We sell classroom robot kits through a large school-supplies distributor that reopens our price every year. We need a four-wheel-drive chassis for a robot car, delivered assembled; schools add the battery, electronics and sensors.

1. Volume is 20,000 a year. This is a cheap product, and the price will be pushed down each year.
2. It must fit our carton: at most 280 mm long, 175 mm wide and 95 mm high. Mass is at most 550 g without battery.
3. It carries 1 kg, battery and boards included, at 0.65 m/s on a level floor from a 7.2 V supply.
4. With that load it turns on the spot, for a few seconds at a time.
5. It runs on dry indoor floors and clears loose cables and door strips: at least 17 mm between the wheels.
6. Pupils lean on it. Any one wheel must take 25 N from the floor.
7. It will hit walls at full speed and should survive.
8. Inside, below the payload, there is room for a battery pack of 85 x 45 x 25 mm. Pupils must see the wiring from above.
9. Travel is measured at every wheel in steps of 25 mm or finer, with slotted optical pickups that schools add (body 13.5 x 6 mm, gap 5 mm).
10. Schools hold spares of the common TT hobby pattern. Keep its interfaces: shaft 5.4 mm across with flats 3.5 mm apart and 8.5 mm long, 37.2 mm tip to tip; drive body 19 mm thick; two M3 holes 17.5 mm apart, 20.5 mm behind the shaft.
11. Boards and sensors need fixing places in the middle and at both ends. Our boards change most years, so a new hole pattern must not need new tooling.
12. A class can change one wheel or one drive with a screwdriver, spanner and cutters, without soldering.

## Design

**What the floor asks of each wheel**

1. *Load.* I aim for 504 g, so the loaded car weighs (0.504 + 1) x 9.81 = 14.8 N, or 3.69 N a wheel. Running straight should take about 0.01 N m a wheel, an estimate to be tested.

2. *Turning on the spot sets the torque.* The wheels stand 57.5 mm ahead of or behind the centre and 66 mm to the side. In a steady turn a tyre's friction points along its line to the centre, 87.5 mm long. With a coefficient of 0.9 it is 3.3 N, of which the motor pushes 3.3 x 57.5 / 87.5 = 2.2 N. At a radius of 32.5 mm that is 0.07 N m.

3. *One motor per wheel.* One motor per side with a belt would save two motors, but each would need 0.14 N m. A cheap size 130 motor geared for the speed stalls at 0.11 N m at the wheel. Four motors it is. A steered axle can't turn on the spot, so the car steers by running its sides at different speeds.

**Height: clearance below, battery above**

4. *Drives hang under the lower deck.* With the deck below the drives, its underside would be 32.5 - 11.5 - 3 = 18 mm up, and screw heads of 2.4 mm would bring that to 15.6 mm, under the limit. The ends of the motor screws would also stand in the battery's room, only 42.4 mm apart. Hung below, the lowest points are the brackets and encoder discs, 13 mm under the axle.

5. *Wheels of 65 mm.* A 60 mm wheel would leave exactly 17 mm. With 65 mm there is 19.5 mm.

6. *Two equal decks, 30 mm apart on six brass standoffs.* The bay is 30 mm high, 52.4 mm wide between the inner brackets and 95.5 mm long between the pickup windows. The upper deck ends at 80.7 mm, and the motor plugs lying on it reach 83.4 mm.

7. *Wheelbase 115 mm.* The motors lie lengthwise, tail to tail. Each drive reaches 53.55 mm behind its axle, which leaves 7.9 mm between the motor shafts.

**Decks that can change every year**

8. *Clear PETG, 3 mm, laser-cut.* A moulded deck would be cheaper per piece, but every new hole pattern would mean tool work. PETG also shows the wiring, and is much tougher than acrylic. At 5 mm thick the two decks would add about 124 g and break the mass limit. With 10 N at mid-span between the middle standoffs, 5 N x 56.5 mm bends a strip 31 mm wide: 283 / (31 x 9 / 6) = 6 MPa, which is low for PETG. The strip sags about 2 mm, and the battery leaves 5 mm under it.

9. *T brackets, also laser-cut.* Their heads lie on the lower deck, and their stems pass down on both sides of each drive. Two M3 x 30 screws clamp bracket, drive and bracket. Ribs 0.7 mm high on the drive bear on the deck, so the car's weight rests on them, and the brackets keep the drive from tipping. The ribs also let the upper nut turn: its corners reach 11.9 mm above the axle, and the deck is at 12.2 mm.

**From 11,500 rpm to 0.65 m/s**

10. *Ratio 48:1.* The wheel needs 0.65 / (3.14 x 0.065) = 3.2 turns a second, or 190 rpm. At 48:1 the motor gives 240 rpm without load, and at 190 rpm it still has 0.11 x (1 - 190/240) = 0.023 N m. At 60:1 it would only reach 192 rpm unloaded. At 30:1 it would stall at 0.069 N m, which leaves no margin for a turn.

11. *Four meshes on two spindles.* The steps are 9:27 on a crown gear, 9:36, 10:20 and 10:20. The 9:36 pair at module 0.5 and the 10:20 pairs at module 0.75 have the same nominal spacing, 11.25 mm, so they share spindles. I set these 11.15 mm apart, because load opens the bearing play.

12. *Tooth strength.* At stall the last mesh bears 0.11 N m / 7.5 mm = 14.7 N. On a face 2.5 mm wide, with a form factor of 0.2, that is 14.7 / (2.5 x 0.75 x 0.2) = 39 MPa. Acetal yields at about 65 MPa. A turn on the spot repeats 25 MPa, so the teeth's fatigue life has to be tested too.

13. *A steel axle between two acetal shaft ends.* With 25 N on a wheel, the inboard bearing holds 26 N, and the axle sees about 290 N mm where it enters the outboard shaft end. A 3 mm acetal axle would reach about 110 MPa there and fail. The shaft end itself bends most where its flats begin: 25 N x 17.2 mm / 9.5 mm³ = 45 MPa.

**Wheels and distance**

14. The rim is moulded ABS, driven by the shaft's flats and held by crush ribs, so it pulls off by hand. A hollow rubber tyre is stretched over it. A ten-slot disc on each inboard shaft end gives 204 / 10 = 20.4 mm a slot.

**Leads**

15. Each motor has two AWG 26 leads. They rise through slots in both decks, are tied to a middle standoff that takes any pull, and end in a keyed plug rated 3 A, against 1.45 A at stall. The plug passes the slots. The rear motors face the other way, so their colours are swapped at the tags: plus on red rolls all four wheels the same way.

**Making**

- Decks and brackets: laser-cut PETG, no tooling.
- Gear case, cover, rim and encoder disc: injection moulded ABS. 80,000 of each a year pay for the tools.
- Gears and shaft ends: moulded acetal. The crown gear is nylon, since it runs fast between two acetal gears.
- Motor strap: moulded polypropylene, which can flex.
- Tyre: moulded natural rubber.
- Axle: cold-headed from steel wire. Standoff: turned from brass hexagon.
- Bought: motors, gear pins, screws, nuts, plugs and ties.

**Assembly**

1. Put pin, wheel shaft, axle, crown gear, second gear, third gear and output gear into the case, all from one side. Grease, close the cover and drive two screws.
2. Press the pinion on the motor, push the motor into its collar and snap on the strap. Press on the encoder disc and solder the leads.
3. Stand the brackets on their heads in a nest, lay the lower deck on them, and lay each drive between its stems. Fit screws and nuts lightly, with a plastic-safe locker.
4. Add standoffs and upper deck, pass the plugs up, tie the leads and press on the wheels.

To change a drive: pull the wheel, unplug, cut the tie, undo two screws and lower the drive out.

**Check against the brief**

1. Volume: the processes suit it. Price: not costed. Laser time on 40,000 decks is what I pay for free hole patterns. The 160,000 brackets keep the same holes every year, so moulding them must be priced too.
2. Size: met, 254 x 158 x 83.4 mm. Mass: 504 g by estimate, to be weighed.
3. Payload and speed: met by calculation, to be tested.
4. Turn on the spot: 0.07 N m is under the stall but over the 0.039 N m that the motor bears for long runs. Bursts only, to be tested. Each motor needs a resettable fuse to cut a stall before the heat can burn a pupil. A school's driver may have none, so before release the fuse must go into our own leads, sleeved because it gets hot itself when it trips. This need is missed: the model's leads have no fuse. Two things have to be worked out: by test, a size that passes the 1 A or so of a turn yet cuts the 1.45 A of a stall in time, and a place out of pupils' reach and off the PETG, which softens at about 80 °C.
5. Clearance: met, 19.5 mm.
6. 25 N straight up on a wheel: not shown. The 45 MPa is under acetal's 65 MPa, but the 0.4 mm radius where the flats begin raises it about 1.6 times, to some 72 MPa. A sideways push at the same time could more than double that. The overhung shaft is the weak spot: before release it needs a stronger material, such as steel, worked out for both loads and then tested.
7. Walls: to be tested. The impact is 0.5 x 1.504 x 0.65² = 0.32 J. Acrylic is brittle, and a cracked deck would have sharp edges, so decks and brackets are PETG. It adds 14 g and bends more under the payload. The decks lead the tyres by 37 mm on the centre line but by only a few millimetres at the corners, and the outer 4 mm of each tyre is uncovered. A door frame caught there strikes the tyre and so loads the shaft, so the deck ends must grow from 150 to 158 mm wide.
8. Battery room and view: met, 95.5 x 52.4 x 30 mm under a clear deck.
9. Travel steps: met, 20.4 mm. Pickups: the 13.5 x 6 mm body fits the 14 x 6.5 mm window over each disc, and the 2 mm disc its 5 mm gap.
10. TT interfaces: met, with a 5.4 mm shaft, flats 3.5 mm apart and 8.5 mm long, 37.2 mm tip to tip, a 19 mm body, and M3 holes 17.5 mm apart, 20.5 mm behind the shaft.
11. Fixing places: met, with slots and holes at both ends and along the middle. A new pattern: met, a new cutting file.
12. Service: met for a spare drive that already has its leads and plug; a bare one must be soldered first. We therefore sell spare drives ready wired and fused from the day the car is released, in a left and a right version, since the two sides have red on opposite tags. A drive change uses up one cable tie.

One more weak spot: the outer brackets sit in open notches, and their heads bear on only 1.3 mm of deck edge. The inner brackets, in closed slots, take the pull when a wheel is loaded from below. How the outer ones hold under a sideways push must be worked out before release.

design.py (build123d, millimetres) builds the pieces and their assembly, and ends with product, the parts list, where each made piece names the folder of its shop programs. Its other words: bodies: what moves as one, the first standing still; joins: how the copies of a body hold; joints: a tree, each at 0 in the pose drawn; couples: gears, screws, belts and cables; rolls: how it runs on the floor; cables: drawn only; order: each copy with the way it comes from, and how far; show: about six seconds of the product at work; along: threaded on before the wire is fixed; carries: the load of its use; yearly: how many are made in a year; spec: the ratings, loads, sizes and flows of such a product; drives: what moves each axis; tools: tool points with their payload. Part 1 of 2:

FILE: design.py
"""Four-wheel-drive robot car chassis: two PETG decks, four 48:1 gear motors hung under the lower one."""
from math import acos, cos, pi, radians, sin, tan

from build123d import *


# ---- Chassis: x forward, y to the left, z up
WHEEL_D = 65
AXLE_X = 57.5
AXLE_Z = WHEEL_D / 2
DRIVE_Y = 38.7                  # middle plane of the gear cases
WHEEL_Y = 54.8                  # inner face of the rims, 1.2 clear of the motor screws' heads
DRAFT, PIN_DRAFT = 1, 0.6       # of walls; of core pins and ribs
LEAN, PIN_LEAN = tan(radians(DRAFT)), tan(radians(PIN_DRAFT))
LEAD_IN = 0.3
ROOT_R = 0.4                    # inside corners of the mouldings
GRIP, GRIP_RIB_W, GRIP_RIB_ANGLE = 0.04, 0.3, 28        # crush ribs stand this far into each side of the TT shaft
PLAY, GEAR_PLAY, SNUG = 0.2, 0.15, 0.05         # moulding in moulding; gear on its steel spindle; socket between its crush ribs

# ---- Deck
DECK_T = 3
DECK_L, DECK_W, WAIST_W = 254, 150, 99
BUMPER_X = 93
BUMPER_ARCS = ((145, 15), (75, 18))             # radius and angle, from the centre line outward
TAB_L = 35
CORNER_R = 1.5
SCREW_HOLE_D, SPARE_HOLE_D, SENSOR_HOLE_D = 3.4, 4, 3
CORNER_POST, TAB_POST_Y = (98.5, 50.5), 56.5
PORT_X, PORT_D = 97, 20
SLOT_W = 3.5
CROSS_SLOT_X, CROSS_SLOT_L = 115, 66
SLANT_SLOT_AT, SLANT_SLOT_L, SLANT_SLOT_ANGLE = (106.5, 50.5), 32, 116
SENSOR_HOLES = ((123, 7), (115, 47), (108.5, 59.5))
TIE_SLOT, TIE_SLOT_X, TIE_SLOT_Y, TIE_SLOT_PITCH, TIE_SLOTS = (8, 4), 92, 29, 8, 4
MID_SLOT_AT = (18, 16)
PICKUP_Y, PICKUP_ARMS = 22, ((19.5, 7), (6.5, 14))      # window for a slotted optical pickup
LEAD_SLOT, LEAD_SLOT_Y = (15, 4), 48
TAB_HOLE_AT = (7, 70)
PICKUP_HOLE_PITCH = 7.5
CENTRE_HOLES_X = (-76, -20.5, 3.5, 33)
EDGE_HOLES_X, EDGE_HOLE_Y = (-83.5, -13, 54, 83.5), 43.5

# ---- Standoff, bracket, encoder disc
STANDOFF_L, STANDOFF_AF, STANDOFF_THREAD_L = 30, 5, 9
STANDOFF_DRILL_D, STANDOFF_DRILL_L = 2.5, 11.5
M3, M3_PITCH = 3, 0.5
M3_HEAD, M3_POINT, NUT_AF, NUT_H = (5.6, 2.4), (2.3, 0.35), 5.5, 2.4        # ISO 7045, ISO 4032
DECK_SCREW_L, MOTOR_SCREW_L = 10, 30
BRACKET_T, BRACKET_W, BRACKET_HEAD, BRACKET_R = 3, 11.5, (15.5, 5), 1.5
BRACKET_SLOT = (4, 3.3)                                 # slotted holes: the head is set down tight on the deck
BRACKET_FOOT = 13                                       # from between its holes to its lower end
BRACKET_PLAY = (0.15, 0.6)                              # in the deck's slots: along, cut edge on cut edge; across, sheet is 3 +- 0.3
DISC_D, DISC_T, DISC_SLOTS, DISC_SLOT_W, DISC_ROOT_D = 26, 2, 10, 1.5, 14
DISC_HUB_D, DISC_HUB_L, DISC_GRIP_L = 8.4, 6, 2         # its hub, and the length of its crush ribs (30 N to press on)

# ---- Gear case: origin on the output axis, x to the nose, z along the axis toward the middle of the car
CASE_NOSE, CASE_REAR, CASE_H, CASE_HALF, CASE_WALL = 11.5, -26, 23, 9.5, 1.3
CASE_NOSE_R, CASE_EDGE_R = 4.5, 0.5
CASE_FLOOR, CASE_L, CASE_MIDDLE = CASE_HALF - CASE_WALL, CASE_NOSE - CASE_REAR, (CASE_NOSE + CASE_REAR) / 2
SEATS_X, SEAT_W, SEAT_H = (-24.5, 6), 1.2, 0.7          # ribs that bear on the deck, and leave the upper nut room to turn
LUG_L, LUG_W, LUG_HOLE_D = 5, 5, 2.8
MOUNT_X, MOUNT_PITCH, MOUNT_HOLE_D, MOUNT_BOSS_D = -20.5, 17.5, 3.2, 5.2      # TT gear motor pattern, M3
CASE_SCREW_X, CASE_SCREW_PITCH, CASE_SCREW_BOSS_D = -23.2, 11.6, 5.2
CASE_SCREW_D, CASE_SCREW_L, CASE_SCREW_SEAT = 1.7, 12, 7
CASE_SCREW_HEAD, CASE_SCREW_POINT = (3.2, 1.4), (0.3, 1.4)
CASE_PILOT_D, CASE_CLEAR_D, CASE_RECESS_D = 1.35, 1.85, 3.5
PEGS, PEG_D, PEG_L, PEG_HOLE_L = ((8.8, 8.8), (-24, 9.5)), 1.6, 2, 5
NOSE_POST_AT, NOSE_POST_D = 9.4, 5.2
COLLAR_END, COLLAR_WALL = -36.5, 1
COLLAR_PLAY, BOSS_PLAY = 0.3, 0.15                      # round the motor's can and its front boss
HOOK_X, HOOK_W, HOOK_L, HOOK_H, HOOK_LIP = -31.5, 4.5, 3.5, 2.3, 0.4
HOOK_GAP, HOOK_WINDOW = 1.3, 1.2                        # under its lip: for the strap; through the collar, for the mould's steel
BEARING_RING_D, BEARING_RING_H = 7.6, 0.2
PIP_D, PIP_H = 4.2, 2
PIN_D, PIN_L, PIN_HOLE_D, PIN_BOSS_D = 2, 18, 2.1, 4.6

# ---- Gear train, 9:27, 9:36, 10:20, 10:20 = 48:1
MODULE, COARSE_MODULE, PRESSURE_ANGLE, BACKLASH = 0.5, 0.75, 20, 0.15           # the two slow meshes are coarser
MOTOR_TEETH, CROWN_TEETH = 9, 27
FIRST_TEETH, IDLER_TEETH = 9, 36
PINION_TEETH, WHEEL_TEETH = 10, 20
SHIFT, COARSE_SHIFT = 0.3, 0.2                          # profile shift of the pinions, taken off their wheels
CLOSING = 0.1                                           # the spindles stand this much closer, since load opens the bearings' play
PIN_X = CLOSING - COARSE_MODULE * (PINION_TEETH + WHEEL_TEETH) / 2
CROWN_RATIO, FIRST_RATIO, SPUR_RATIO = CROWN_TEETH / MOTOR_TEETH, IDLER_TEETH / FIRST_TEETH, WHEEL_TEETH / PINION_TEETH
VOLTS = 7.2
RATED_TORQUE, PEAK_TORQUE = 0.039, 0.11                 # N m at the wheel: for long runs (0.6 A); stalled (1.45 A)
WHEEL_RPM = 190                                         # on the floor, 0.65 m/s; 240 without load
END_PLAY = 0.2
CROWN_FACE = (6.65, 7.75)                               # inner and outer radius of its teeth
CROWN_Z = (-5.05, -4.45, -3.15, 1.6)                    # hub, disc, pinion, top: from the motor's axis
# The third gear's wheel runs 0.85 clear of the motor pinion below and of the output wheel above; float and tilt take 0.6 at most.
IDLER_Z = (-2, -1.6, 0.2, 5.1)                          # hub, wheel, pinion, top: from the middle of the case
THIRD_Z = (0.95, 2.95, 4.45, 7.85)                      # hub, wheel, pinion, top
OUTPUT_Z = (5.3, 7.8)                                   # wheel, top
SMALL_HUB_D, HUB_D, THRUST_D = 4.4, 5.2, 7
GATES, GATE_R, DIMPLE_D, DIMPLE_DEPTH = 3, 3.7, 2, 0.4  # a gear's gates lie sunk in its web, off the running faces
MOTOR_PINION_L, MOTOR_PINION_END = 5.4, 0.9             # its length, and the wall of its closed end, on which the shaft stops
MOTOR_PINION_BORE = 1.99
AXLE_D, AXLE_SQUARE, SOCKET_R = 3, 2.3, 0.3
AXLE_GRIP, AXLE_RIB_R = 0.03, 0.4                       # light ribs, since the case shuts both shaft ends in
WHEEL_SOCKET, OUTPUT_SOCKET = (2.2, 8.8), (OUTPUT_Z[0], 9.5)    # mouth and floor: both end short of the flats, in the full round
AXLE_BLANK = [(0, -WHEEL_SOCKET[1]), (AXLE_D / 2 - 0.6, -WHEEL_SOCKET[1]), (AXLE_D / 2, 0.7 - WHEEL_SOCKET[1]),
              (AXLE_D / 2, OUTPUT_SOCKET[1] - 0.7), (AXLE_D / 2 - 0.6, OUTPUT_SOCKET[1]), (0, OUTPUT_SOCKET[1])]      # pointed at both ends
SHAFT_D, SHAFT_FLATS, SHAFT_FLAT_L, SHAFT_TIP = 5.4, 3.5, 8.5, 18.6           # TT gear motor shaft
SHAFT_SHOULDER = SHAFT_TIP - SHAFT_FLAT_L
SHAFT_CORE_D, SHAFT_CORE_L = 1.7, 5

# ---- Size 130 motor, to the FA-130 sizes: z along the shaft, front face at z = 0, tags toward -y
MOTOR_X = CASE_REAR - 0.15
MOTOR_D, MOTOR_FLATS, CAN_L, CAN_WALL, CAP_L = 20.1, 15.1, 19, 0.5, 6
CAP_WALL, CAP_EDGE_R, BUSH_D = 1.2, 1.8, 2.06
CAP_GROOVE, CRIMP_W, CRIMP_L = (2.8, 0.8), 2.2, 1       # a tab of the can is bent into a groove on each round side of the cap
FRONT_BOSS, REAR_BOSS, TONGUE = (6.15, 1.7), (10, 2), (4, 2)
MOTOR_SHAFT_D, MOTOR_SHAFT_L = 2, 9.5
KNURL_RIDGES, KNURL_L, KNURL_H, KNURL_R = 8, 3.5, 0.04, 0.1     # straight knurl under the pinion
ROTOR_PLAY = 0.1
MOTOR_L = CAN_L + CAP_L
MAGNET_BORE, MAGNET_L, ARMATURE_D, ARMATURE_L, ARMATURE_Z = 13.6, 12, 13, 8, -9
POLES, POLE_W, POLE_ROOT, COIL_T, COIL_L = 3, 2, 2.1, 1.8, 2.5
COMMUTATOR_D, COMMUTATOR_L, COMMUTATOR_Z = 4.4, 6, CAP_WALL - MOTOR_L + ROTOR_PLAY
VARISTOR_D, VARISTOR_T = 8, 0.8
TAG_W, TAG_T, TAG_TIP, TAG_EYE, TAG_Z = 2.4, 0.3, 9, 8, -20.5
STRAP_T, STRAP_W, STRAP_BACK_W, STRAP_R, STRAP_BAR = 0.9, 10, 13, 3.2, 2.5
STRAP_PAD, STRAP_PRELOAD = (1.2, 2, 1.2), 0.4           # two pads bear on the cap, and bow the back this far
STRAP_Z = STRAP_PRELOAD - STRAP_PAD[2] - MOTOR_L

# ---- Rim: z along the axle, inner face at z = 0
RIM_D, RIM_W, RIM_WALL, BARREL_D, FLANGE_T = 52, 24.2, 1.4, 48, 1.3
BEAD_W, BEAD_RIB_D = 2.6, 50
LEDGE_D, LEDGE_Z, LIP_D = 42, 18.2, 47
SPOKES, SPOKE_TOP, SPOKE_TIP_R, SPOKE_TIP_W, SPOKE_ROOT_W, SPOKE_CROTCH_R = 5, 21.7, 22, 5.5, 12, 5.5
RIB_T, RIB_Z = 1.2, 10
VENT_D, VENT_Y, VENT_Z = 1.3, 4.5, 13                   # through the barrel, between two spokes
DISH_D, DISH_FLOOR_D, DISH_Z = 18, 15, 17.2
HUBCAP_D, HUBCAP_TOP, STUD_D, STUD_H, STUD_R = 9.5, 21.5, 1.3, 1.2, 6.1
RIM_HUB_D, RIM_HUB_Z, RIM_CORE_D = 8.6, -5.6, 3.2
RIM_GRIP_L = 3.5                                        # length of its crush ribs (45 N to press on)

# ---- Tyre: z along the axle, middle plane at z = 0
TYRE_W, TYRE_WALL, TYRE_SHOULDER_R, TYRE_Z = 26, 2.9, 0.8, 11.2
TYRE_LEDGE = (1.4, 0.8)                                 # the blocks stand this high on the casing, and this far in from the side walls
BEAD_STRETCH = 1.2                                      # the beads are 2.5 % smaller than the barrel
TREAD_PITCHES, TREAD_ROWS, TREAD_DEPTH, TREAD_HOLLOW = 30, 6, 1.3, 0.5
RING_GROOVE_W, RING_GROOVE_DEPTH, CROSS_GROOVE_W, TREAD_SWAY = 1.2, 1.1, 1.6, 0.8

# ---- Motor leads, their plugs and cable ties
LEAD_D, LEAD_PITCH = 1.1, 1.15
LEAD_BEND = 3 * LEAD_D
RISE_X = 5                                              # where a motor's two leads rise through the decks' lead slots
PLUG, PLUG_PITCH, PLUG_WAYS = (5.5, 2.7, 13.5), 2.5, 2  # JST RCY housing: it passes the lead slots
PLUG_GRIP, PLUG_KEY, PLUG_WAY = (6.5, 2), 0.7, 1.6
PLUG_Y = 18                                             # of its wire end, on the upper deck
CABLE_TIE_W, CABLE_TIE_T, CABLE_TIE_HEAD = 2.5, 1, (4.5, 3, 4)

# ---- Heights
LOWER_Z = AXLE_Z + CASE_H / 2 + SEAT_H
LOWER_TOP = LOWER_Z + DECK_T
UPPER_Z = LOWER_TOP + STANDOFF_L
UPPER_TOP = UPPER_Z + DECK_T
CABLE_TIE_Z = LOWER_TOP + STANDOFF_L / 2
BRACKET_X = AXLE_X + MOUNT_X
COLLAR_FLAT = (MOTOR_FLATS + COLLAR_PLAY) / 2 + COLLAR_WALL
# The collar is flush with the outboard face: joint and motor axis lie off the middle, which leaves the slow gears more room
JOINT_Z = COLLAR_FLAT - CASE_HALF
CASE_DEPTH, COVER_DEPTH = CASE_HALF + JOINT_Z, CASE_HALF - JOINT_Z
ON_BASE = (Align.CENTER, Align.CENTER, Align.MIN)
FROM_TOP = (Align.CENTER, Align.CENTER, Align.MAX)


def polar(r, angle):
    return r * cos(angle), r * sin(angle)


def both_sides(*points):
    return [(x, side * y) for x, y in points for side in (1, -1)]


def four_corners(*points):
    return [(end * x, y) for x, y in both_sides(*points) for end in (1, -1)]


POSTS = four_corners(CORNER_POST) + both_sides((0, TAB_POST_Y))
MOUNT_HOLES = both_sides((MOUNT_X, MOUNT_PITCH / 2))
CASE_SCREWS = both_sides((CASE_SCREW_X, CASE_SCREW_PITCH / 2))


def flatted(d, flats, plane=Plane.XY):
    """A circle with two flats, which face along y."""
    with BuildSketch(plane) as section:
        Circle(d / 2)
        Rectangle(d + 1, flats, mode=Mode.INTERSECT)
    return section.sketch


def shaft_socket(depth, grip):
    """The room for the TT shaft, from its mouth at z = 0. The shaft slides in freely and its flats carry the torque;
    four narrow crush ribs at the far end centre it on its round sides, and hold it with a hand's force."""
    d, flats, crest = SHAFT_D + SNUG, SHAFT_FLATS + SNUG, SHAFT_D / 2 - GRIP
    with BuildPart() as ribs:
        revolve(turned((crest, depth), (crest, depth - grip + 2 * LEAD_IN), (d / 2 + SNUG, depth - grip), (d / 2 + SNUG, depth)), Axis.Z)
        with BuildSketch():
            for way in (1, -1):
                Rectangle(2 * d, GRIP_RIB_W, rotation=way * GRIP_RIB_ANGLE)
        extrude(amount=depth, mode=Mode.INTERSECT)
    with BuildPart() as socket:
        extrude(flatted(d, flats), depth)
        extrude(flatted(d + 2 * LEAD_IN, flats + 2 * LEAD_IN), 2 * LEAD_IN, taper=45)
        add(ribs.part, mode=Mode.SUBTRACT)
    return socket.part


def turned(*points):
    """A half section (radius, z), to be revolved about z."""
    with BuildSketch(Plane.XZ) as section:
        with BuildLine():
            Polyline(*points, close=True)
        make_face()
    return section.sketch


def mouth_of(builder):
    """The edges of the bore in a piece's lowest face."""
    return builder.faces().sort_by(Axis.Z)[0].inner_wires()[0].edges()


def ring_at(builder, z, d):
    """The circular edge of diameter d at level z."""
    return [e for e in builder.edges().filter_by(GeomType.CIRCLE) if abs(e.arc_center.Z - z) + abs(2 * e.radius - d) < 0.01]


def half_tooth(module, teeth, shift, r):
    """Half the angle that an involute tooth takes up at radius r."""
    alpha = radians(PRESSURE_ANGLE)
    there = acos(min(1, module * teeth / 2 * cos(alpha) / r))
    return (pi / 2 + 2 * shift * tan(alpha)) / teeth + tan(alpha) - alpha - tan(there) + there


def gear(module, teeth, shift, z, backlash=0, deeper=CLOSING):
    """Involute outline with a tooth on +x and round roots; its teeth are thinner by its share of the backlash."""
    pitch_r = module * teeth / 2
    tip, root = pitch_r + module * (1 + shift), pitch_r - module * (1.25 - shift) - deeper
    foot = max(pitch_r * cos(radians(PRESSURE_ANGLE)), root + module / 4)
    flank = [(r, half_tooth(module, teeth, shift, r) - backlash / 2 / pitch_r) for r in (foot, (foot + tip) / 2, tip)]
    step = 2 * pi / teeth
    with BuildSketch(Plane.XY.offset(z)) as outline:
        with BuildLine():
            for k in range(teeth):
                rising = [polar(r, k * step - a) for r, a in flank]
                falling = [polar(r, k * step + a) for r, a in flank[::-1]]
                ThreePointArc(*rising)
                Line(rising[-1], falling[0])
                ThreePointArc(*falling)
                ThreePointArc(falling[-1], polar(root, (k + 0.5) * step), polar(foot, (k + 1) * step - flank[0][1]))
        make_face()
    return outline.sketch


# ------------------------------------------------------------------ chassis
def make_deck():
    with BuildPart() as deck:
        with BuildSketch() as plan:
            with BuildLine():
                edge = Line((DECK_L / 2, -1), (DECK_L / 2, 0), mode=Mode.PRIVATE)
                for radius, angle in BUMPER_ARCS:
                    edge = JernArc(edge @ 1, edge % 1, radius, angle)
                edge = TangentArc(edge @ 1, (BUMPER_X, DECK_W / 2 + CORNER_R / 2), tangent=edge % 1)
                Polyline(edge @ 1, (BUMPER_X, WAIST_W / 2), (TAB_L / 2, WAIST_W / 2), (TAB_L / 2, DECK_W / 2),
                         (0, DECK_W / 2), (0, 0), (DECK_L / 2, 0))
            make_face()
            fillet([v for v in plan.vertices() if v.X > 1 and v.Y > WAIST_W / 2 - 0.1 and v.X < BUMPER_X + 0.1], CORNER_R)
            # one quarter's slots and sensor holes
            with Locations(SLANT_SLOT_AT):
                SlotOverall(SLANT_SLOT_L, SLOT_W, rotation=SLANT_SLOT_ANGLE, mode=Mode.SUBTRACT)
            with Locations(*SENSOR_HOLES):
                Circle(SENSOR_HOLE_D / 2, mode=Mode.SUBTRACT)
            with Locations((TIE_SLOT_X, TIE_SLOT_Y)), GridLocations(0, TIE_SLOT_PITCH, 1, TIE_SLOTS):
                Rectangle(*TIE_SLOT, mode=Mode.SUBTRACT)
            with Locations((AXLE_X, PICKUP_Y)):
                for arm in PICKUP_ARMS:
                    Rectangle(*arm, mode=Mode.SUBTRACT)
            # slot for the inner bracket, notch for the outer one
            with Locations(*[(BRACKET_X, DRIVE_Y + side * (CASE_HALF + BRACKET_T / 2)) for side in (1, -1)]):
                Rectangle(BRACKET_W + BRACKET_PLAY[0], BRACKET_T + BRACKET_PLAY[1], mode=Mode.SUBTRACT)
            mirror(about=Plane.XZ)
            mirror(about=Plane.YZ)
            with GridLocations(2 * CROSS_SLOT_X, 0, 2, 1):
                SlotOverall(CROSS_SLOT_L, SLOT_W, rotation=90, mode=Mode.SUBTRACT)
            with GridLocations(2 * PORT_X, 0, 2, 1):
                Circle(PORT_D / 2, mode=Mode.SUBTRACT)
            with GridLocations(0, 2 * LEAD_SLOT_Y, 1, 2):
                Rectangle(*LEAD_SLOT, mode=Mode.SUBTRACT)
            with Locations(*both_sides(MID_SLOT_AT)):
                Rectangle(*TIE_SLOT, mode=Mode.SUBTRACT)
            with Locations(*POSTS):
                Circle(SCREW_HOLE_D / 2, mode=Mode.SUBTRACT)
            # holes for the buyer's boards, battery holder and pickups
            with GridLocations(2 * AXLE_X, PICKUP_HOLE_PITCH, 2, 3):
                Circle(SPARE_HOLE_D / 2, mode=Mode.SUBTRACT)
            with Locations(*four_corners(TAB_HOLE_AT), *[(x, 0) for x in CENTRE_HOLES_X],
                           *both_sides(*[(x, EDGE_HOLE_Y) for x in EDGE_HOLES_X])):
                Circle(SPARE_HOLE_D / 2, mode=Mode.SUBTRACT)
        extrude(amount=DECK_T)
    return deck.part


def corner_chamfer(across_flats):
    """The 30 degree cone (radius, z) that takes the corners off a hexagon."""
    return [(across_flats / 2 - 0.05, 0), (across_flats / 2 + 0.95, tan(radians(30)))]


def make_standoff():
    bore = [(M3 / 2 + 0.2, 0), (M3 / 2, 0.2), (M3 / 2, STANDOFF_THREAD_L), (STANDOFF_DRILL_D / 2, STANDOFF_THREAD_L),
            (STANDOFF_DRILL_D / 2, STANDOFF_DRILL_L), (0, STANDOFF_DRILL_L + STANDOFF_DRILL_D / 2 / tan(radians(59)))]
    half = [*bore[::-1], *corner_chamfer(STANDOFF_AF)]
    with BuildPart() as standoff:
        with BuildSketch():
            RegularPolygon(STANDOFF_AF / 2, 6, major_radius=False)
        extrude(amount=STANDOFF_L)
        # chamfered corners and a tapped hole at each end
        revolve(turned(*half, *[(r, STANDOFF_L - z) for r, z in half[::-1]]), Axis.Z, mode=Mode.INTERSECT)
    return standoff.part


def make_bracket():
    """T bracket, origin between its holes; the head's shoulders lie on the deck."""
    shoulder = LOWER_TOP - AXLE_Z
    with BuildPart() as bracket:
        with BuildSketch() as plan:
            with Locations((0, shoulder)):
                Rectangle(*BRACKET_HEAD, align=(Align.CENTER, Align.MIN))
                Rectangle(BRACKET_W, shoulder + BRACKET_FOOT, align=(Align.CENTER, Align.MAX))
            rows = plan.vertices().group_by(Axis.Y)
            fillet(rows[0] + rows[-1], BRACKET_R)
            with GridLocations(0, MOUNT_PITCH, 1, 2):
                SlotOverall(*BRACKET_SLOT, rotation=90, mode=Mode.SUBTRACT)
        extrude(amount=BRACKET_T)
    return bracket.part


def make_encoder_disc():
    """Ten slots, open at the rim. Its hub keeps it square on the TT shaft, and stops on the shoulder of the flats."""
    with BuildPart() as disc:
        with BuildSketch(Plane.XY.offset(DISC_HUB_L)):
            Circle(DISC_D / 2)
            with PolarLocations(DISC_ROOT_D / 2, DISC_SLOTS):
                Rectangle(DISC_D / 2, DISC_SLOT_W, align=(Align.MIN, Align.CENTER), mode=Mode.SUBTRACT)
        extrude(amount=DISC_T)
        Cone(DISC_HUB_D / 2 - DISC_HUB_L * LEAN, DISC_HUB_D / 2, DISC_HUB_L, align=ON_BASE)
        fillet(ring_at(disc, DISC_HUB_L, DISC_HUB_D), ROOT_R)
        add(shaft_socket(DISC_HUB_L + DISC_T, DISC_GRIP_L), mode=Mode.SUBTRACT)
        # the socket has draft as far as its crush ribs
        opening = SNUG + 2 * DISC_HUB_L * PIN_LEAN
        extrude(flatted(SHAFT_D + opening, SHAFT_FLATS + opening), DISC_HUB_L, taper=PIN_DRAFT, mode=Mode.SUBTRACT)
    return disc.part


# ------------------------------------------------------------------ wheel
def make_rim():
    lip, barrel, rib = RIM_D / 2, BARREL_D / 2, BEAD_RIB_D / 2
    inner = barrel - RIM_WALL
    seat = [(lip, FLANGE_T - 0.1), (barrel, FLANGE_T), (barrel, FLANGE_T + BEAD_W), (rib, FLANGE_T + BEAD_W + 0.1),
            (rib, FLANGE_T + BEAD_W + 1.1), (barrel, FLANGE_T + BEAD_W + 1.2)]
    ledge_under, dish_under = LEDGE_Z - RIM_WALL, DISH_Z - RIM_WALL
    socket_floor = DRIVE_Y + SHAFT_TIP - WHEEL_Y
    with BuildPart() as spokes:
        with BuildSketch(Plane.XY.offset(LEDGE_Z)) as star:
            with PolarLocations(0, SPOKES):
                Polygon((0, -SPOKE_ROOT_W / 2), (SPOKE_TIP_R, -SPOKE_TIP_W / 2), (SPOKE_TIP_R, SPOKE_TIP_W / 2),
                        (0, SPOKE_ROOT_W / 2), align=None)
            fillet([v for v in star.vertices() if Vector(v.X, v.Y).length < LEDGE_D / 2], SPOKE_CROTCH_R)
            fillet([v for v in star.vertices() if Vector(v.X, v.Y).length > SPOKE_TIP_R], 1.2)
        extrude(amount=SPOKE_TOP - LEDGE_Z, taper=3 * DRAFT)
        fillet(spokes.edges().group_by(Axis.Z)[-1], 0.7)
    with BuildPart() as rim:
        # barrel with its flanges, bead seats, stepped lip and the ledge that the spokes stand on
        revolve(turned((inner + ledge_under * LEAN + 0.5, 0), (lip - LEAD_IN, 0), (lip, LEAD_IN), *seat,
                       *[(r, 2 * TYRE_Z - z) for r, z in seat[::-1]], (lip, RIM_W - 0.5), (lip - 0.5, RIM_W),
                       (LIP_D / 2 + 1.2, RIM_W), (LIP_D / 2 + 0.9, RIM_W - 0.4), (LIP_D / 2, RIM_W - 0.7),
                       (inner + 0.1, RIM_W - 1.8), (inner, LEDGE_Z), (LEDGE_D / 2, LEDGE_Z), (LEDGE_D / 2 + 0.1, ledge_under),
                       (inner, ledge_under - 0.5), (inner + ledge_under * LEAN, 0.5)), Axis.Z)
        add(spokes.part)
        # hub and the back of the dish
        revolve(turned((0, RIM_HUB_Z), (RIM_HUB_D / 2, RIM_HUB_Z), (HUBCAP_D / 2, dish_under - 1), (HUBCAP_D / 2 + 1, dish_under),
                       (DISH_FLOOR_D / 2 + 1, dish_under), (DISH_D / 2 + 0.5, LEDGE_Z), (0, LEDGE_Z)), Axis.Z)
        # a rib behind each spoke
        with BuildSketch(Plane.XY.offset(LEDGE_Z)):
            with PolarLocations(RIM_CORE_D, SPOKES):
                Rectangle(barrel - 0.6 - RIM_CORE_D, RIB_T, align=(Align.MIN, Align.CENTER))
        extrude(amount=RIB_Z - LEDGE_Z, taper=PIN_DRAFT)
        # dish, hub cap and five studs
        revolve(turned((HUBCAP_D / 2, DISH_Z), (DISH_FLOOR_D / 2 - 0.4, DISH_Z), (DISH_FLOOR_D / 2 + 0.2, DISH_Z + 0.6),
                       (DISH_D / 2 - 0.4, SPOKE_TOP - 0.4), (DISH_D / 2, SPOKE_TOP), (DISH_D / 2, RIM_W), (0, RIM_W), (0, HUBCAP_TOP),
                       (HUBCAP_D / 2 - 0.6, HUBCAP_TOP), (HUBCAP_D / 2 - 0.15, HUBCAP_TOP - 0.5)), Axis.Z, mode=Mode.SUBTRACT)
        with Locations((0, 0, DISH_Z)), PolarLocations(STUD_R, SPOKES):
            Cone(STUD_D / 2, STUD_D / 2 - 0.15, STUD_H, align=ON_BASE)
        # the hole that vents the tyre
        with Locations(Plane((-barrel, VENT_Y, VENT_Z), z_dir=(1, 0, 0))):
            Cylinder(VENT_D / 2, 4 * RIM_WALL, mode=Mode.SUBTRACT)
        # socket for the TT shaft, which stops on its floor; the hub is cored out behind it
        with Locations((0, 0, RIM_HUB_Z)):
            add(shaft_socket(socket_floor - RIM_HUB_Z, RIM_GRIP_L), mode=Mode.SUBTRACT)
        with Locations((0, 0, socket_floor)):
            Cone(RIM_CORE_D / 2, RIM_CORE_D / 2 - 0.2, HUBCAP_TOP - 2 - socket_floor, align=ON_BASE, mode=Mode.SUBTRACT)
    return rim.part


def make_tyre():
    crown, side, bead = WHEEL_D / 2, TYRE_W / 2, TYRE_Z - FLANGE_T
    ledge, shoulder = crown - TYRE_LEDGE[0], side - TYRE_LEDGE[1]
    row = 2 * shoulder / TREAD_ROWS
    bore, toe = (BARREL_D - BEAD_STRETCH) / 2, bead - BEAD_W
    half = [(crown, shoulder - 2 * TYRE_SHOULDER_R), (crown, shoulder), (ledge, shoulder), (ledge, side - 0.3), (ledge - 0.3, side),
            (RIM_D / 2 + 2.5, side), (RIM_D / 2 + 0.1, side - 0.6), (RIM_D / 2 + 0.1, bead),
            (bore, bead), (bore, toe), (RIM_D / 2 + 1, toe), (RIM_D / 2 + 2.5, side - BEAD_W), (crown - TYRE_WALL, side - BEAD_W)]
    sway = [(-TREAD_SWAY * 1.5, -side - 1), (TREAD_SWAY, -row), (-TREAD_SWAY, row), (TREAD_SWAY * 1.5, side + 1)]
    with BuildPart() as tyre:
        # a hollow casing whose beads lie between the rim's flanges and ribs
        with BuildSketch(Plane.XZ) as section:
            with BuildLine():
                casing = Polyline(*half, *[(r, -z) for r, z in half[::-1]])
                ThreePointArc(casing @ 0, (crown - TREAD_HOLLOW, 0), casing @ 1)
            make_face()
            fillet([v for v in section.vertices().group_by(Axis.X)[-1] if abs(v.Y) > shoulder - 0.1], TYRE_SHOULDER_R)
            with Locations((crown, 0)), GridLocations(0, row, 1, TREAD_ROWS - 1):
                Rectangle(2 * RING_GROOVE_DEPTH, RING_GROOVE_W, mode=Mode.SUBTRACT)
        revolve(axis=Axis.Z)
        # zigzag grooves across the rows
        with BuildSketch(*[Plane.YZ.rotated((0, 0, 360 / TREAD_PITCHES * k)).offset(crown - TREAD_DEPTH) for k in range(TREAD_PITCHES)]):
            Polygon(*[(u + CROSS_GROOVE_W / 2, z) for u, z in sway], *[(u - CROSS_GROOVE_W / 2, z) for u, z in sway[::-1]], align=None)
        extrude(amount=2 * TREAD_DEPTH, mode=Mode.SUBTRACT)
    return tyre.part


# ------------------------------------------------------------------ gear case
def gear_room(depth):
    """The room for the gears in a half of the case of that depth."""
    floor = depth - CASE_WALL
    with BuildPart() as room:
        with BuildSketch(), Locations((CASE_MIDDLE, 0)):
            Rectangle(CASE_L - 2 * CASE_WALL, CASE_H - 2 * CASE_WALL)
        extrude(amount=floor, taper=DRAFT)
        # posts for the pegs, bosses for the mounting and case screws
        for places, d in ((both_sides((NOSE_POST_AT, NOSE_POST_AT)), NOSE_POST_D), (both_sides(PEGS[1]), MOUNT_BOSS_D),
                          (MOUNT_HOLES, MOUNT_BOSS_D), (CASE_SCREWS, CASE_SCREW_BOSS_D)):
            with Locations(*places):
                Cone(d / 2, d / 2 + floor * LEAN, floor, align=ON_BASE, mode=Mode.SUBTRACT)
        fillet(room.edges().group_by(Axis.Z)[-1], ROOT_R)
    return room.part


def motor_pocket():
    """The room for the motor in the collar, and the seat of its front boss, each with a lead-in."""
    d, flats, seat = MOTOR_D + COLLAR_PLAY, MOTOR_FLATS + COLLAR_PLAY, (FRONT_BOSS[0] + BOSS_PLAY) / 2
    mouth = Plane.YZ.offset(COLLAR_END)
    with BuildPart() as pocket:
        extrude(flatted(d, flats, mouth), CASE_REAR + 1 - COLLAR_END)
        extrude(flatted(d + 2 * LEAD_IN, flats + 2 * LEAD_IN, mouth), 2, taper=20)
        split(bisect_by=Plane((CASE_REAR, 0, 0), z_dir=(-1, 0, -LEAN)))
        with Locations(Plane.YZ.offset(CASE_REAR)):
            Cylinder(seat, 3 * CASE_WALL)
            Cone(seat + 2 * LEAD_IN, seat, 2 * LEAD_IN)
    return pocket.part


def case_half(depth):
    """What the case and its cover share: a tray, open toward -z at the joint, with half of the motor collar and of the nose lug."""
    with BuildPart() as collar:
        extrude(flatted(MOTOR_D + COLLAR_PLAY + 2 * COLLAR_WALL, 2 * COLLAR_FLAT, Plane.YZ.offset(COLLAR_END)), CASE_REAR + 1 - COLLAR_END)
        split(bisect_by=Plane.XY)
        split(bisect_by=Plane((COLLAR_END, 0, 0), z_dir=(1, 0, -LEAN)))
    with BuildPart() as half:
        with BuildSketch() as plan:
            with Locations((CASE_MIDDLE, 0)):
                Rectangle(CASE_L, CASE_H)
            fillet(plan.vertices().group_by(Axis.X)[-1], CASE_NOSE_R)
        extrude(amount=depth, taper=DRAFT)
        fillet([e for e in half.edges().group_by(Axis.Z)[-1] if e.center().X > CASE_REAR + 1], CASE_EDGE_R)
        add(collar.part)
        # seat ribs on both sides, since a drive is hung either way up
        with BuildSketch(), Locations(*both_sides(*[(x, CASE_H / 2) for x in SEATS_X])):
            Rectangle(SEAT_W, 2 * SEAT_H)
        extrude(amount=depth - 2 * CASE_EDGE_R, taper=PIN_DRAFT)
        with BuildSketch(), Locations((CASE_NOSE, 0)):
            RectangleRounded(2 * LUG_L, LUG_W, CASE_EDGE_R)
        extrude(amount=CASE_WALL)
        with Locations((0, 0, depth)):
            Cylinder(BEARING_RING_D / 2, BEARING_RING_H, align=ON_BASE)
        add(gear_room(depth), mode=Mode.SUBTRACT)
        add(motor_pocket(), mode=Mode.SUBTRACT)
        # hook for the strap, with a ramp, and a window under its lip for the mould's steel
        lip_z = COLLAR_FLAT + HOOK_GAP
        with BuildSketch(Plane.XZ):
            Polygon((HOOK_X - HOOK_L, COLLAR_FLAT), (HOOK_X, COLLAR_FLAT), (HOOK_X, lip_z), (HOOK_X + HOOK_LIP, lip_z),
                    (HOOK_X + HOOK_LIP, COLLAR_FLAT + HOOK_H), (HOOK_X - 1, COLLAR_FLAT + HOOK_H), align=None)
        extrude(amount=HOOK_W / 2, both=True)
        with Locations((HOOK_X, 0, COLLAR_FLAT)):
            Box(HOOK_WINDOW, HOOK_W, 2 * COLLAR_WALL, align=(Align.MIN, Align.CENTER, Align.MAX), mode=Mode.SUBTRACT)
        # output bearing with its lead-in, mounting holes
        Cylinder((SHAFT_D + PLAY) / 2, 2 * depth, align=ON_BASE, mode=Mode.SUBTRACT)
        with Locations((0, 0, depth - CASE_WALL)):
            Cone((SHAFT_D + PLAY) / 2 + LEAD_IN, (SHAFT_D + PLAY) / 2, LEAD_IN, align=ON_BASE, mode=Mode.SUBTRACT)
        with Locations(*MOUNT_HOLES):
            Cone(MOUNT_HOLE_D / 2 + depth * PIN_LEAN, MOUNT_HOLE_D / 2, depth, align=ON_BASE, mode=Mode.SUBTRACT)
        with Locations((CASE_NOSE + LUG_L / 2, 0)):
            Cylinder(LUG_HOLE_D / 2, CASE_WALL, align=ON_BASE, mode=Mode.SUBTRACT)
    return half.part


def make_gear_case():
    """The outboard half. It has the pegs and takes the case screws; the pin is shut in between it and the cover."""
    boss_top, floor = SNUG - CROWN_Z[0], CASE_DEPTH - CASE_WALL
    with BuildPart() as case:
        add(case_half(CASE_DEPTH))
        with Locations((PIN_X, 0, boss_top)):
            Cone(PIN_BOSS_D / 2, PIN_BOSS_D / 2 + 0.1, floor - boss_top, align=ON_BASE)
            Cylinder(PIN_HOLE_D / 2, floor - boss_top, align=ON_BASE, mode=Mode.SUBTRACT)
            Cone(PIN_HOLE_D / 2 + LEAD_IN, PIN_HOLE_D / 2, LEAD_IN, align=ON_BASE, mode=Mode.SUBTRACT)
        with Locations(*both_sides(*PEGS)):
            Cylinder(PEG_D / 2, PEG_L, align=FROM_TOP)
        chamfer(case.edges().group_by(Axis.Z)[0], LEAD_IN)
        with Locations(*CASE_SCREWS):
            Cylinder(CASE_PILOT_D / 2, CASE_DEPTH, align=ON_BASE, mode=Mode.SUBTRACT)
        # lead-ins for the motor screws, which enter from this side
        with Locations((0, 0, CASE_DEPTH)), Locations(*MOUNT_HOLES):
            Cone(MOUNT_HOLE_D / 2, MOUNT_HOLE_D / 2 + LEAD_IN, LEAD_IN, align=FROM_TOP, mode=Mode.SUBTRACT)
    return case.part


def make_case_cover():
    """The inboard half. The pin ends in the pip on its face."""
    boss_top, floor = THIRD_Z[3] + GEAR_PLAY - JOINT_Z, COVER_DEPTH - CASE_WALL
    pin_end, recess = PIN_L + CASE_WALL - CASE_DEPTH, COVER_DEPTH - CASE_SCREW_SEAT
    with BuildPart() as cover:
        add(case_half(COVER_DEPTH))
        with Locations((PIN_X, 0, COVER_DEPTH)):
            Cone(PIP_D / 2, PIP_D / 2 - 0.1, PIP_H, align=ON_BASE)
        fillet(cover.edges().group_by(Axis.Z)[-1], CASE_EDGE_R)
        with Locations((PIN_X, 0, boss_top)):
            Cylinder(PIN_BOSS_D / 2, floor - boss_top, align=ON_BASE)
            Cylinder(PIN_HOLE_D / 2, pin_end + 2 * PLAY - boss_top, align=ON_BASE, mode=Mode.SUBTRACT)
            Cone(PIN_HOLE_D / 2 + LEAD_IN, PIN_HOLE_D / 2, LEAD_IN, align=ON_BASE, mode=Mode.SUBTRACT)
        with Locations(*both_sides(*PEGS)):
            Cone((PEG_D + PLAY / 2) / 2, (PEG_D + PLAY / 2) / 2 - PEG_HOLE_L * PIN_LEAN, PEG_HOLE_L, align=ON_BASE, mode=Mode.SUBTRACT)
        # the case screws' heads are sunk under the bracket
        with Locations(*CASE_SCREWS):
            Cone(CASE_CLEAR_D / 2 + CASE_SCREW_SEAT * PIN_LEAN, CASE_CLEAR_D / 2, CASE_SCREW_SEAT, align=ON_BASE, mode=Mode.SUBTRACT)
            with Locations((0, 0, CASE_SCREW_SEAT)):
                Cone(CASE_RECESS_D / 2, CASE_RECESS_D / 2 + recess * PIN_LEAN, recess, align=ON_BASE, mode=Mode.SUBTRACT)
    return cover.part


def strap_inside(z):
    """Half the gap between the strap's legs, which open a little toward their ends and touch the collar's mouth."""
    return COLLAR_FLAT + (z + MOTOR_X + STRAP_Z - COLLAR_END) * PIN_LEAN


def make_motor_strap():
    """A U round the motor's rear cap: z along the motor, its back at z = 0, its legs toward +z. The back is a leaf spring
    that stands 0.8 off the cap on its pads, so a straight push on its two shoulders carries the legs' ends past the hooks' lips."""
    leg = HOOK_X + STRAP_BAR - MOTOR_X - STRAP_Z
    root, mouth = strap_inside(0), strap_inside(leg)
    with BuildPart() as strap:
        with BuildSketch(Plane.YZ) as section:
            Polygon((-root - STRAP_T, -STRAP_T), (root + STRAP_T, -STRAP_T), (mouth + STRAP_T, leg), (mouth, leg),
                    (root, 0), (-root, 0), (-mouth, leg), (-mouth - STRAP_T, leg), align=None)
            fillet(section.vertices().group_by(Axis.Y)[1], STRAP_R)
            fillet(section.vertices().group_by(Axis.Y)[0], STRAP_R + STRAP_T)
        extrude(amount=STRAP_BACK_W / 2, both=True)
        # the legs are narrower than the back, and each has a window for its hook
        with BuildSketch(Plane.XZ) as face:
            Polygon((-STRAP_BACK_W / 2, -STRAP_T), (STRAP_BACK_W / 2, -STRAP_T), (STRAP_BACK_W / 2, 0), (STRAP_W / 2, STRAP_R), (STRAP_W / 2, leg),
                    (-STRAP_W / 2, leg), (-STRAP_W / 2, STRAP_R), (-STRAP_BACK_W / 2, 0), align=None)
            fillet(face.vertices().group_by(Axis.Y)[-1], CORNER_R)
            with Locations((0, leg - STRAP_BAR)):
                Rectangle(HOOK_W + 0.5, HOOK_L + 1.5, align=(Align.CENTER, Align.MAX), mode=Mode.SUBTRACT)
        extrude(amount=MOTOR_D, both=True, mode=Mode.INTERSECT)
        Cylinder((REAR_BOSS[0] + PLAY) / 2, STRAP_T, align=FROM_TOP, mode=Mode.SUBTRACT)
        with GridLocations((STRAP_BACK_W + REAR_BOSS[0] + PLAY) / 2, 0, 2, 1):
            Box(*STRAP_PAD, align=ON_BASE)
    return strap.part


# ------------------------------------------------------------------ gear train
def make_motor_pinion():
    """Pressed lightly on the knurl of the motor shaft; it meshes with the face of the crown gear."""
    with BuildPart() as pinion:
        extrude(gear(MODULE, MOTOR_TEETH, SHIFT, 0, deeper=0), MOTOR_PINION_L)
        Cylinder(MOTOR_PINION_BORE / 2, MOTOR_PINION_L - MOTOR_PINION_END, align=ON_BASE, mode=Mode.SUBTRACT)
        chamfer(mouth_of(pinion), LEAD_IN)
    return pinion.part


def gate_dimples(z):
    """The hollows in the back of a wheel, at level z, in which the nibs of its gates stand."""
    with BuildPart() as dimples:
        with Locations((0, 0, z)), PolarLocations(GATE_R, GATES):
            Cone(DIMPLE_D / 2, DIMPLE_D / 2 - DIMPLE_DEPTH, DIMPLE_DEPTH, align=ON_BASE)
    return dimples.part


def crown_tooth(r):
    """Section of a crown tooth at radius r: the rack tooth that the motor pinion rolls on there."""
    rolling = r / CROWN_RATIO
    slope = tan(acos(MODULE * MOTOR_TEETH / 2 * cos(radians(PRESSURE_ANGLE)) / rolling))
    half = rolling * (pi / MOTOR_TEETH - half_tooth(MODULE, MOTOR_TEETH, SHIFT, rolling)) - BACKLASH / 2
    land = MODULE / 5
    tip = min(-MODULE * (MOTOR_TEETH / 2 - 1 + SHIFT), -rolling + (half - land) / slope)
    width = lambda z: half - (z + rolling) * slope
    with BuildSketch(Plane.YZ.offset(r)) as section:
        Polygon((-width(CROWN_Z[2]), CROWN_Z[2]), (width(CROWN_Z[2]), CROWN_Z[2]), (width(tip), tip), (-width(tip), tip), align=None)
    return section.sketch


def make_crown_gear():
    hub, disc, face, top = CROWN_Z
    with BuildPart() as tooth:
        loft([crown_tooth(r) for r in CROWN_FACE], ruled=True)
    with BuildPart() as crown:
        revolve(turned((0, hub), (SMALL_HUB_D / 2, hub), (SMALL_HUB_D / 2, disc), (CROWN_FACE[1] + 0.2, disc),
                       (CROWN_FACE[1] + 0.2, face), (0, face)), Axis.Z)
        fillet(ring_at(crown, disc, SMALL_HUB_D), ROOT_R)
        with PolarLocations(0, CROWN_TEETH):
            add(tooth.part)
        extrude(gear(MODULE, FIRST_TEETH, SHIFT, face), top - face)
        Hole((PIN_D + GEAR_PLAY) / 2)
        chamfer(mouth_of(crown), LEAD_IN)
        add(gate_dimples(disc), mode=Mode.SUBTRACT)
    return crown.part


def coarse_wheel(z):
    return gear(COARSE_MODULE, WHEEL_TEETH, -COARSE_SHIFT, z, BACKLASH / 2)


def compound_gear(levels, hub_d, wheel_outline, bore):
    hub, wheel, pinion, top = levels
    with BuildPart() as cluster:
        with Locations((0, 0, hub)):
            Cone(hub_d / 2, hub_d / 2 + (wheel - hub) * LEAN, wheel - hub, align=ON_BASE)
        extrude(wheel_outline, pinion - wheel)
        extrude(gear(COARSE_MODULE, PINION_TEETH, COARSE_SHIFT, pinion, BACKLASH / 2), top - pinion)
        Hole((bore + GEAR_PLAY) / 2)
        chamfer(mouth_of(cluster), LEAD_IN)
        add(gate_dimples(wheel), mode=Mode.SUBTRACT)
    return cluster.part


def make_second_gear():
    """Idles on the output axle."""
    return compound_gear(IDLER_Z, HUB_D, gear(MODULE, IDLER_TEETH, -SHIFT, IDLER_Z[1], BACKLASH), AXLE_D)


def make_third_gear():
    """Runs on the pin, over the crown gear."""
    return compound_gear(THIRD_Z, SMALL_HUB_D, coarse_wheel(THIRD_Z[1]), PIN_D)


def shaft_end(foot, socket):
    """A flatted shaft end with its journal, thrust collar and the square socket for the axle, on the given foot."""
    (mouth, floor), collar = socket, CASE_FLOOR - END_PLAY
    with BuildPart() as end:
        add(foot)
        with Locations((0, 0, collar)):
            Cylinder(THRUST_D / 2, CASE_WALL, align=FROM_TOP)
            Cylinder(SHAFT_D / 2, SHAFT_TIP - collar, align=ON_BASE)
        fillet(ring_at(end, collar, SHAFT_D), ROOT_R)
        # the flats run out into the shoulder with a radius
        with BuildSketch(Plane.YZ), Locations((0, SHAFT_TIP)), GridLocations(SHAFT_FLATS + SHAFT_D, 0, 2, 1):
            RectangleRounded(SHAFT_D, 2 * SHAFT_FLAT_L, ROOT_R)
        extrude(amount=SHAFT_D, both=True, mode=Mode.SUBTRACT)
        chamfer(end.edges().group_by(Axis.Z)[-1], LEAD_IN)
        with Locations((0, 0, SHAFT_TIP)):
            Cone(SHAFT_CORE_D / 2 - 0.1, SHAFT_CORE_D / 2, SHAFT_CORE_L, align=FROM_TOP, mode=Mode.SUBTRACT)
        with BuildSketch(Plane.XY.offset(mouth)):
            RectangleRounded(AXLE_SQUARE + SNUG, AXLE_SQUARE + SNUG, SOCKET_R)
        extrude(amount=floor - mouth, mode=Mode.SUBTRACT)
        chamfer(mouth_of(end), LEAD_IN)
        # two crush ribs take up the play; the axle stops on the floor
        with Locations((0, 0, floor)), GridLocations(AXLE_SQUARE + 2 * (AXLE_RIB_R - AXLE_GRIP), 0, 2, 1):
            Cylinder(AXLE_RIB_R, floor - mouth - 2 * LEAD_IN, align=FROM_TOP)
    return end.part


def make_output_gear():
    """The last wheel, in one with the inboard shaft end that carries the encoder disc."""
    with BuildPart() as wheel:
        extrude(coarse_wheel(OUTPUT_Z[0]), OUTPUT_Z[1] - OUTPUT_Z[0])
    return shaft_end(wheel.part, OUTPUT_SOCKET)


def make_wheel_shaft():
    """The outboard shaft end. Its hub reaches in to the second gear, so that a long socket takes the wheel's overhang."""
    length = OUTPUT_Z[1] - WHEEL_SOCKET[0]
    with BuildPart() as hub:
        with Locations((0, 0, WHEEL_SOCKET[0])):
            Cone(SHAFT_D / 2, SHAFT_D / 2 + length * PIN_LEAN, length, align=ON_BASE)
    return shaft_end(hub.part, WHEEL_SOCKET)


def make_axle():
    """Round where the second gear idles; its square ends carry the torque from the output gear to the wheel shaft."""
    with BuildPart() as axle:
        with Locations((0, 0, -WHEEL_SOCKET[0])):
            Cylinder(AXLE_D / 2, WHEEL_SOCKET[0] + OUTPUT_SOCKET[0], align=ON_BASE)
        Box(AXLE_SQUARE, AXLE_SQUARE, 2 * OUTPUT_SOCKET[1])
        revolve(turned(*AXLE_BLANK), Axis.Z, mode=Mode.INTERSECT)
    return axle.part


# ------------------------------------------------------------------ bought motor
def make_motor_can():
    with BuildPart() as can:
        extrude(flatted(MOTOR_D, MOTOR_FLATS), -CAN_L)
        fillet(can.edges().group_by(Axis.Z)[-1], CAN_WALL)
        extrude(flatted(MOTOR_D - 2 * CAN_WALL, MOTOR_FLATS - 2 * CAN_WALL, Plane.XY.offset(-CAN_WALL)), -CAN_L, mode=Mode.SUBTRACT)
        Cylinder(FRONT_BOSS[0] / 2, FRONT_BOSS[1], align=ON_BASE)
        Hole(BUSH_D / 2)
        with Locations((0, 0, -CAN_L)):
            Box(MOTOR_D + 1, *TONGUE, align=ON_BASE, mode=Mode.SUBTRACT)
        # the two tabs that are crimped into the cap's grooves
        root, top = MOTOR_D / 2 - 0.1, TONGUE[1] - CAN_L
        with BuildSketch(Plane.XZ):
            Polygon((root, top), (root - CAN_WALL, top), (root - CAP_GROOVE[1] + 0.1, top - CRIMP_L), (root - 0.3, top - CRIMP_L), align=None)
            mirror(about=Plane.YZ)
        extrude(amount=CRIMP_W / 2, both=True)
    return can.part


def make_motor_magnet():
    with BuildPart() as magnet:
        extrude(flatted(MOTOR_D - 2 * CAN_WALL, MOTOR_FLATS - 2 * CAN_WALL - 1), MAGNET_L / 2, both=True)
        Hole(MAGNET_BORE / 2)
        split(bisect_by=Plane.YZ.offset(MAGNET_BORE / 4))
    return magnet.part


def make_motor_brush():
    """A brush leaf that bears on the commutator, in one with its solder tag."""
    leaf, flat = COMMUTATOR_D / 2, -MOTOR_FLATS / 2
    with BuildPart() as brush:
        with BuildSketch():
            Polygon((leaf, 1.5), (leaf, flat - TAG_T), (TAG_TIP, flat - TAG_T), (TAG_TIP, flat), (leaf + TAG_T, flat), (leaf + TAG_T, 1.5), align=None)
        extrude(amount=TAG_W / 2, both=True)
        with Locations(Plane.XZ.offset(-flat)), Locations((TAG_EYE, 0)):
            Cylinder(LEAD_D / 2 + 0.05, 3 * TAG_T, mode=Mode.SUBTRACT)
    return brush.part


def make_motor_cap():
    with BuildPart() as cap:
        extrude(flatted(MOTOR_D, MOTOR_FLATS, Plane.XY.offset(-MOTOR_L)), CAP_L)
        fillet(cap.edges().group_by(Axis.Z)[0], CAP_EDGE_R)
        with BuildSketch(Plane.XY.offset(-CAN_L)):
            Circle(MOTOR_D / 2)
            Rectangle(MOTOR_D + 1, TONGUE[0], mode=Mode.INTERSECT)
        extrude(amount=TONGUE[1])
        extrude(flatted(MOTOR_D - 2 * CAP_WALL, MOTOR_FLATS - 2 * CAP_WALL, Plane.XY.offset(CAP_WALL - MOTOR_L)), CAP_L + TONGUE[1], mode=Mode.SUBTRACT)
        with Locations((0, 0, -MOTOR_L)):
            Cylinder(REAR_BOSS[0] / 2, REAR_BOSS[1], align=FROM_TOP)
            with GridLocations(MOTOR_D, 0, 2, 1):
                Box(2 * CAP_GROOVE[1], CAP_GROOVE[0], MOTOR_L, align=ON_BASE, mode=Mode.SUBTRACT)
        Hole(BUSH_D / 2)
        with Locations((0, -MOTOR_FLATS / 2, TAG_Z)), GridLocations(COMMUTATOR_D + TAG_T, 0, 2, 1):
            Box(TAG_T, 4, TAG_W, mode=Mode.SUBTRACT)
    return cap.part

def make_motor_rotor():
    with BuildPart() as rotor:
        with BuildSketch(Plane.XY.offset(ARMATURE_Z)):
            Circle(ARMATURE_D / 2)
            Circle(ARMATURE_D / 2 - 1, mode=Mode.SUBTRACT)
            with PolarLocations(ARMATURE_D / 2, POLES, start_angle=180 / POLES):
                Rectangle(2 * POLE_W, POLE_W, mode=Mode.SUBTRACT)
            with PolarLocations(0, POLES):
                Rectangle(ARMATURE_D / 2 - 0.5, POLE_W, align=(Align.MIN, Align.CENTER))
            Circle(POLE_ROOT - 0.1)
        extrude(amount=ARMATURE_L / 2, both=True)
        rear, front = COMMUTATOR_Z, -CAN_WALL - ROTOR_PLAY
        shaft, tail = MOTOR_SHAFT_D / 2, -MOTOR_L - REAR_BOSS[1] - 0.4
        revolve(turned((0, tail), (shaft, tail), (shaft, rear), (COMMUTATOR_D / 2, rear), (COMMUTATOR_D / 2, rear + COMMUTATOR_L),
                       (shaft, rear + COMMUTATOR_L), (shaft, front - 1.5), (shaft + 0.8, front - 1.5), (shaft + 0.8, front), (shaft, front),
                       (shaft, MOTOR_SHAFT_L - LEAD_IN), (shaft - LEAD_IN, MOTOR_SHAFT_L), (0, MOTOR_SHAFT_L)), Axis.Z)
        with Locations((0, 0, MOTOR_SHAFT_L - 2 * LEAD_IN)), PolarLocations(shaft + KNURL_H - KNURL_R, KNURL_RIDGES):
            Cylinder(KNURL_R, KNURL_L, align=FROM_TOP)
    return rotor.part


def make_motor_coil():
    with BuildPart() as coil:
        with BuildSketch(Plane.YZ.offset(POLE_ROOT)):
            RectangleRounded(POLE_W + 2 * COIL_T, ARMATURE_L + 2 * COIL_T, COIL_T)
            Rectangle(POLE_W, ARMATURE_L, mode=Mode.SUBTRACT)
        extrude(amount=COIL_L)
    return coil.part


def make_motor_varistor():
    """A ring on the commutator that damps the brushes' sparks."""
    with BuildPart() as varistor:
        Cylinder(VARISTOR_D / 2, VARISTOR_T, align=FROM_TOP)
        Hole(COMMUTATOR_D / 2)
    return varistor.part


# ------------------------------------------------------------------ other bought parts
def pan_screw(d, length, head, point):
    head_d, head_h = head
    with BuildPart() as screw:
        Cylinder(head_d / 2, head_h, align=ON_BASE)
        fillet(screw.edges().group_by(Axis.Z)[-1], head_h * 0.55)
        revolve(turned((0, 0), (d / 2, 0), (d / 2, point[1] - length), (point[0] / 2, -length), (0, -length)), Axis.Z)
        # cross recess
        with BuildSketch(Plane.XY.offset(head_h)):
            Rectangle(head_d * 0.55, d / 4)
            Rectangle(d / 4, head_d * 0.55)
        extrude(amount=-head_h * 0.55, taper=8, mode=Mode.SUBTRACT)
    return screw.part


def make_deck_screw():
    return pan_screw(M3, DECK_SCREW_L, M3_HEAD, M3_POINT)


def make_motor_screw():
    return pan_screw(M3, MOTOR_SCREW_L, M3_HEAD, M3_POINT)


def make_case_screw():
    return pan_screw(CASE_SCREW_D, CASE_SCREW_L, CASE_SCREW_HEAD, CASE_SCREW_POINT)


def make_nut():
    with BuildPart() as nut:
        with BuildSketch():
            RegularPolygon(NUT_AF / 2, 6, major_radius=False)
        extrude(amount=NUT_H)
        half = [(M3 / 2, 0), *corner_chamfer(NUT_AF)]
        revolve(turned(*half, *[(r, NUT_H - z) for r, z in half[::-1]]), Axis.Z, mode=Mode.INTERSECT)
    return nut.part


def make_pin():
    with BuildPart() as pin:
        Cylinder(PIN_D / 2, PIN_L, align=ON_BASE)
        chamfer(pin.edges().filter_by(GeomType.CIRCLE), 0.2)
    return pin.part


def make_plug():
    """Two-way housing, keyed by two bevelled edges; the leads enter at z = 0."""
    width, thickness, length = PLUG
    with BuildPart() as plug:
        Box(*PLUG, align=ON_BASE)
        chamfer(plug.edges().filter_by(Axis.Z).group_by(Axis.Y)[-1], PLUG_KEY)
        chamfer(plug.edges().group_by(Axis.Z)[-1], LEAD_IN / 2)
        Box(PLUG_GRIP[0], thickness, PLUG_GRIP[1], align=ON_BASE)
        with GridLocations(PLUG_PITCH, 0, PLUG_WAYS, 1):
            Box(PLUG_WAY, PLUG_WAY, length - 1, align=ON_BASE, mode=Mode.SUBTRACT)
            Box(PLUG_WAY / 2, PLUG_WAY / 2, length, align=ON_BASE, mode=Mode.SUBTRACT)
    return plug.part


def make_cable_tie():
    """Drawn tight round a standoff and the four leads that lie on its -y side."""
    with BuildPart() as tie:
        with BuildSketch() as bundle:
            RegularPolygon(STANDOFF_AF / 2, 6, major_radius=False)
            with Locations((0, -(STANDOFF_AF + LEAD_D) / 2)):
                Rectangle(4 * LEAD_PITCH, LEAD_D)
            make_hull()
            inside = bundle.sketch
            offset(amount=CABLE_TIE_T)
            add(inside, mode=Mode.SUBTRACT)
        extrude(amount=CABLE_TIE_W / 2, both=True)
        with Locations((0, STANDOFF_AF / 2)):
            Box(*CABLE_TIE_HEAD, align=(Align.CENTER, Align.MIN, Align.CENTER))
    return tie.part


# ------------------------------------------------------------------ places
DRIVES = (("front left", 1, 1, 90), ("front right", 1, -1, -97), ("rear left", -1, 1, -101), ("rear right", -1, -1, 90))
FLIP = Rot(180, 0, 0)
MOTOR_SEAT = Plane((MOTOR_X, 0, 0), x_dir=(0, 1, 0), z_dir=(1, 0, 0)).location
CASES = [Plane((end * AXLE_X, side * DRIVE_Y, AXLE_Z), x_dir=(end, 0, 0), z_dir=(0, -side, 0)).location for _, end, side, _ in DRIVES]
JOINTS = [case * Pos(0, 0, JOINT_Z) for case in CASES]
MOTORS = [joint * MOTOR_SEAT for joint in JOINTS]


def geared(x, ratio, phase=0):
    """The four places of a gear on the spindle at x that turns ratio times as far as its wheel."""
    return [case * Pos(x, 0) * Rot(0, 0, phase + ratio * drive[3]) for case, drive in zip(CASES, DRIVES)]


# Each pinion stands with a gap toward a tooth of its wheel.
HALF_PITCH = 180 / PINION_TEETH
OUTPUTS = geared(0, 1)
THIRDS = geared(PIN_X, -SPUR_RATIO, HALF_PITCH)
SECONDS = geared(0, SPUR_RATIO ** 2, HALF_PITCH)
CROWNS = [place * Pos(0, 0, JOINT_Z) for place in geared(PIN_X, -FIRST_RATIO * SPUR_RATIO ** 2, 180 - FIRST_RATIO * HALF_PITCH)]
ROTORS = [motor * Rot(0, 0, 180 / MOTOR_TEETH - 90 + CROWN_RATIO * FIRST_RATIO * (HALF_PITCH + SPUR_RATIO ** 2 * drive[3]))
          for motor, drive in zip(MOTORS, DRIVES)]
PLUGS = [Plane((end * RISE_X, side * PLUG_Y, UPPER_TOP + PLUG[1] / 2), x_dir=(1, 0, 0), z_dir=(0, -side, 0)).location for _, end, side, _ in DRIVES]
RIMS = [output * FLIP * Pos(0, 0, WHEEL_Y - DRIVE_Y) for output in OUTPUTS]
MOUNTS = [case * Pos(x, end * side * y) for case, (_, end, side, _) in zip(CASES, DRIVES) for x, y in MOUNT_HOLES]    # upper, then lower
BRACKETS = [Plane((end * BRACKET_X, side * (DRIVE_Y + way * (CASE_HALF + BRACKET_T / 2)) + BRACKET_T / 2, AXLE_Z), (1, 0, 0), (0, -1, 0)).location
            for _, end, side, _ in DRIVES for way in (-1, 1)]

if __name__ == "__main__":
    deck, standoff, bracket, disc, rim, tyre = make_deck(), make_standoff(), make_bracket(), make_encoder_disc(), make_rim(), make_tyre()
    case, cover, strap, pin, axle = make_gear_case(), make_case_cover(), make_motor_strap(), make_pin(), make_axle()
    pinion, crown, second, third = make_motor_pinion(), make_crown_gear(), make_second_gear(), make_third_gear()
    output, wheel_shaft = make_output_gear(), make_wheel_shaft()
    can, cap, magnet, brush = make_motor_can(), make_motor_cap(), make_motor_magnet(), make_motor_brush()
    rotor, coil, varistor, plug = make_motor_rotor(), make_motor_coil(), make_motor_varistor(), make_plug()
    deck_screw, motor_screw, case_screw, nut = make_deck_screw(), make_motor_screw(), make_case_screw(), make_nut()
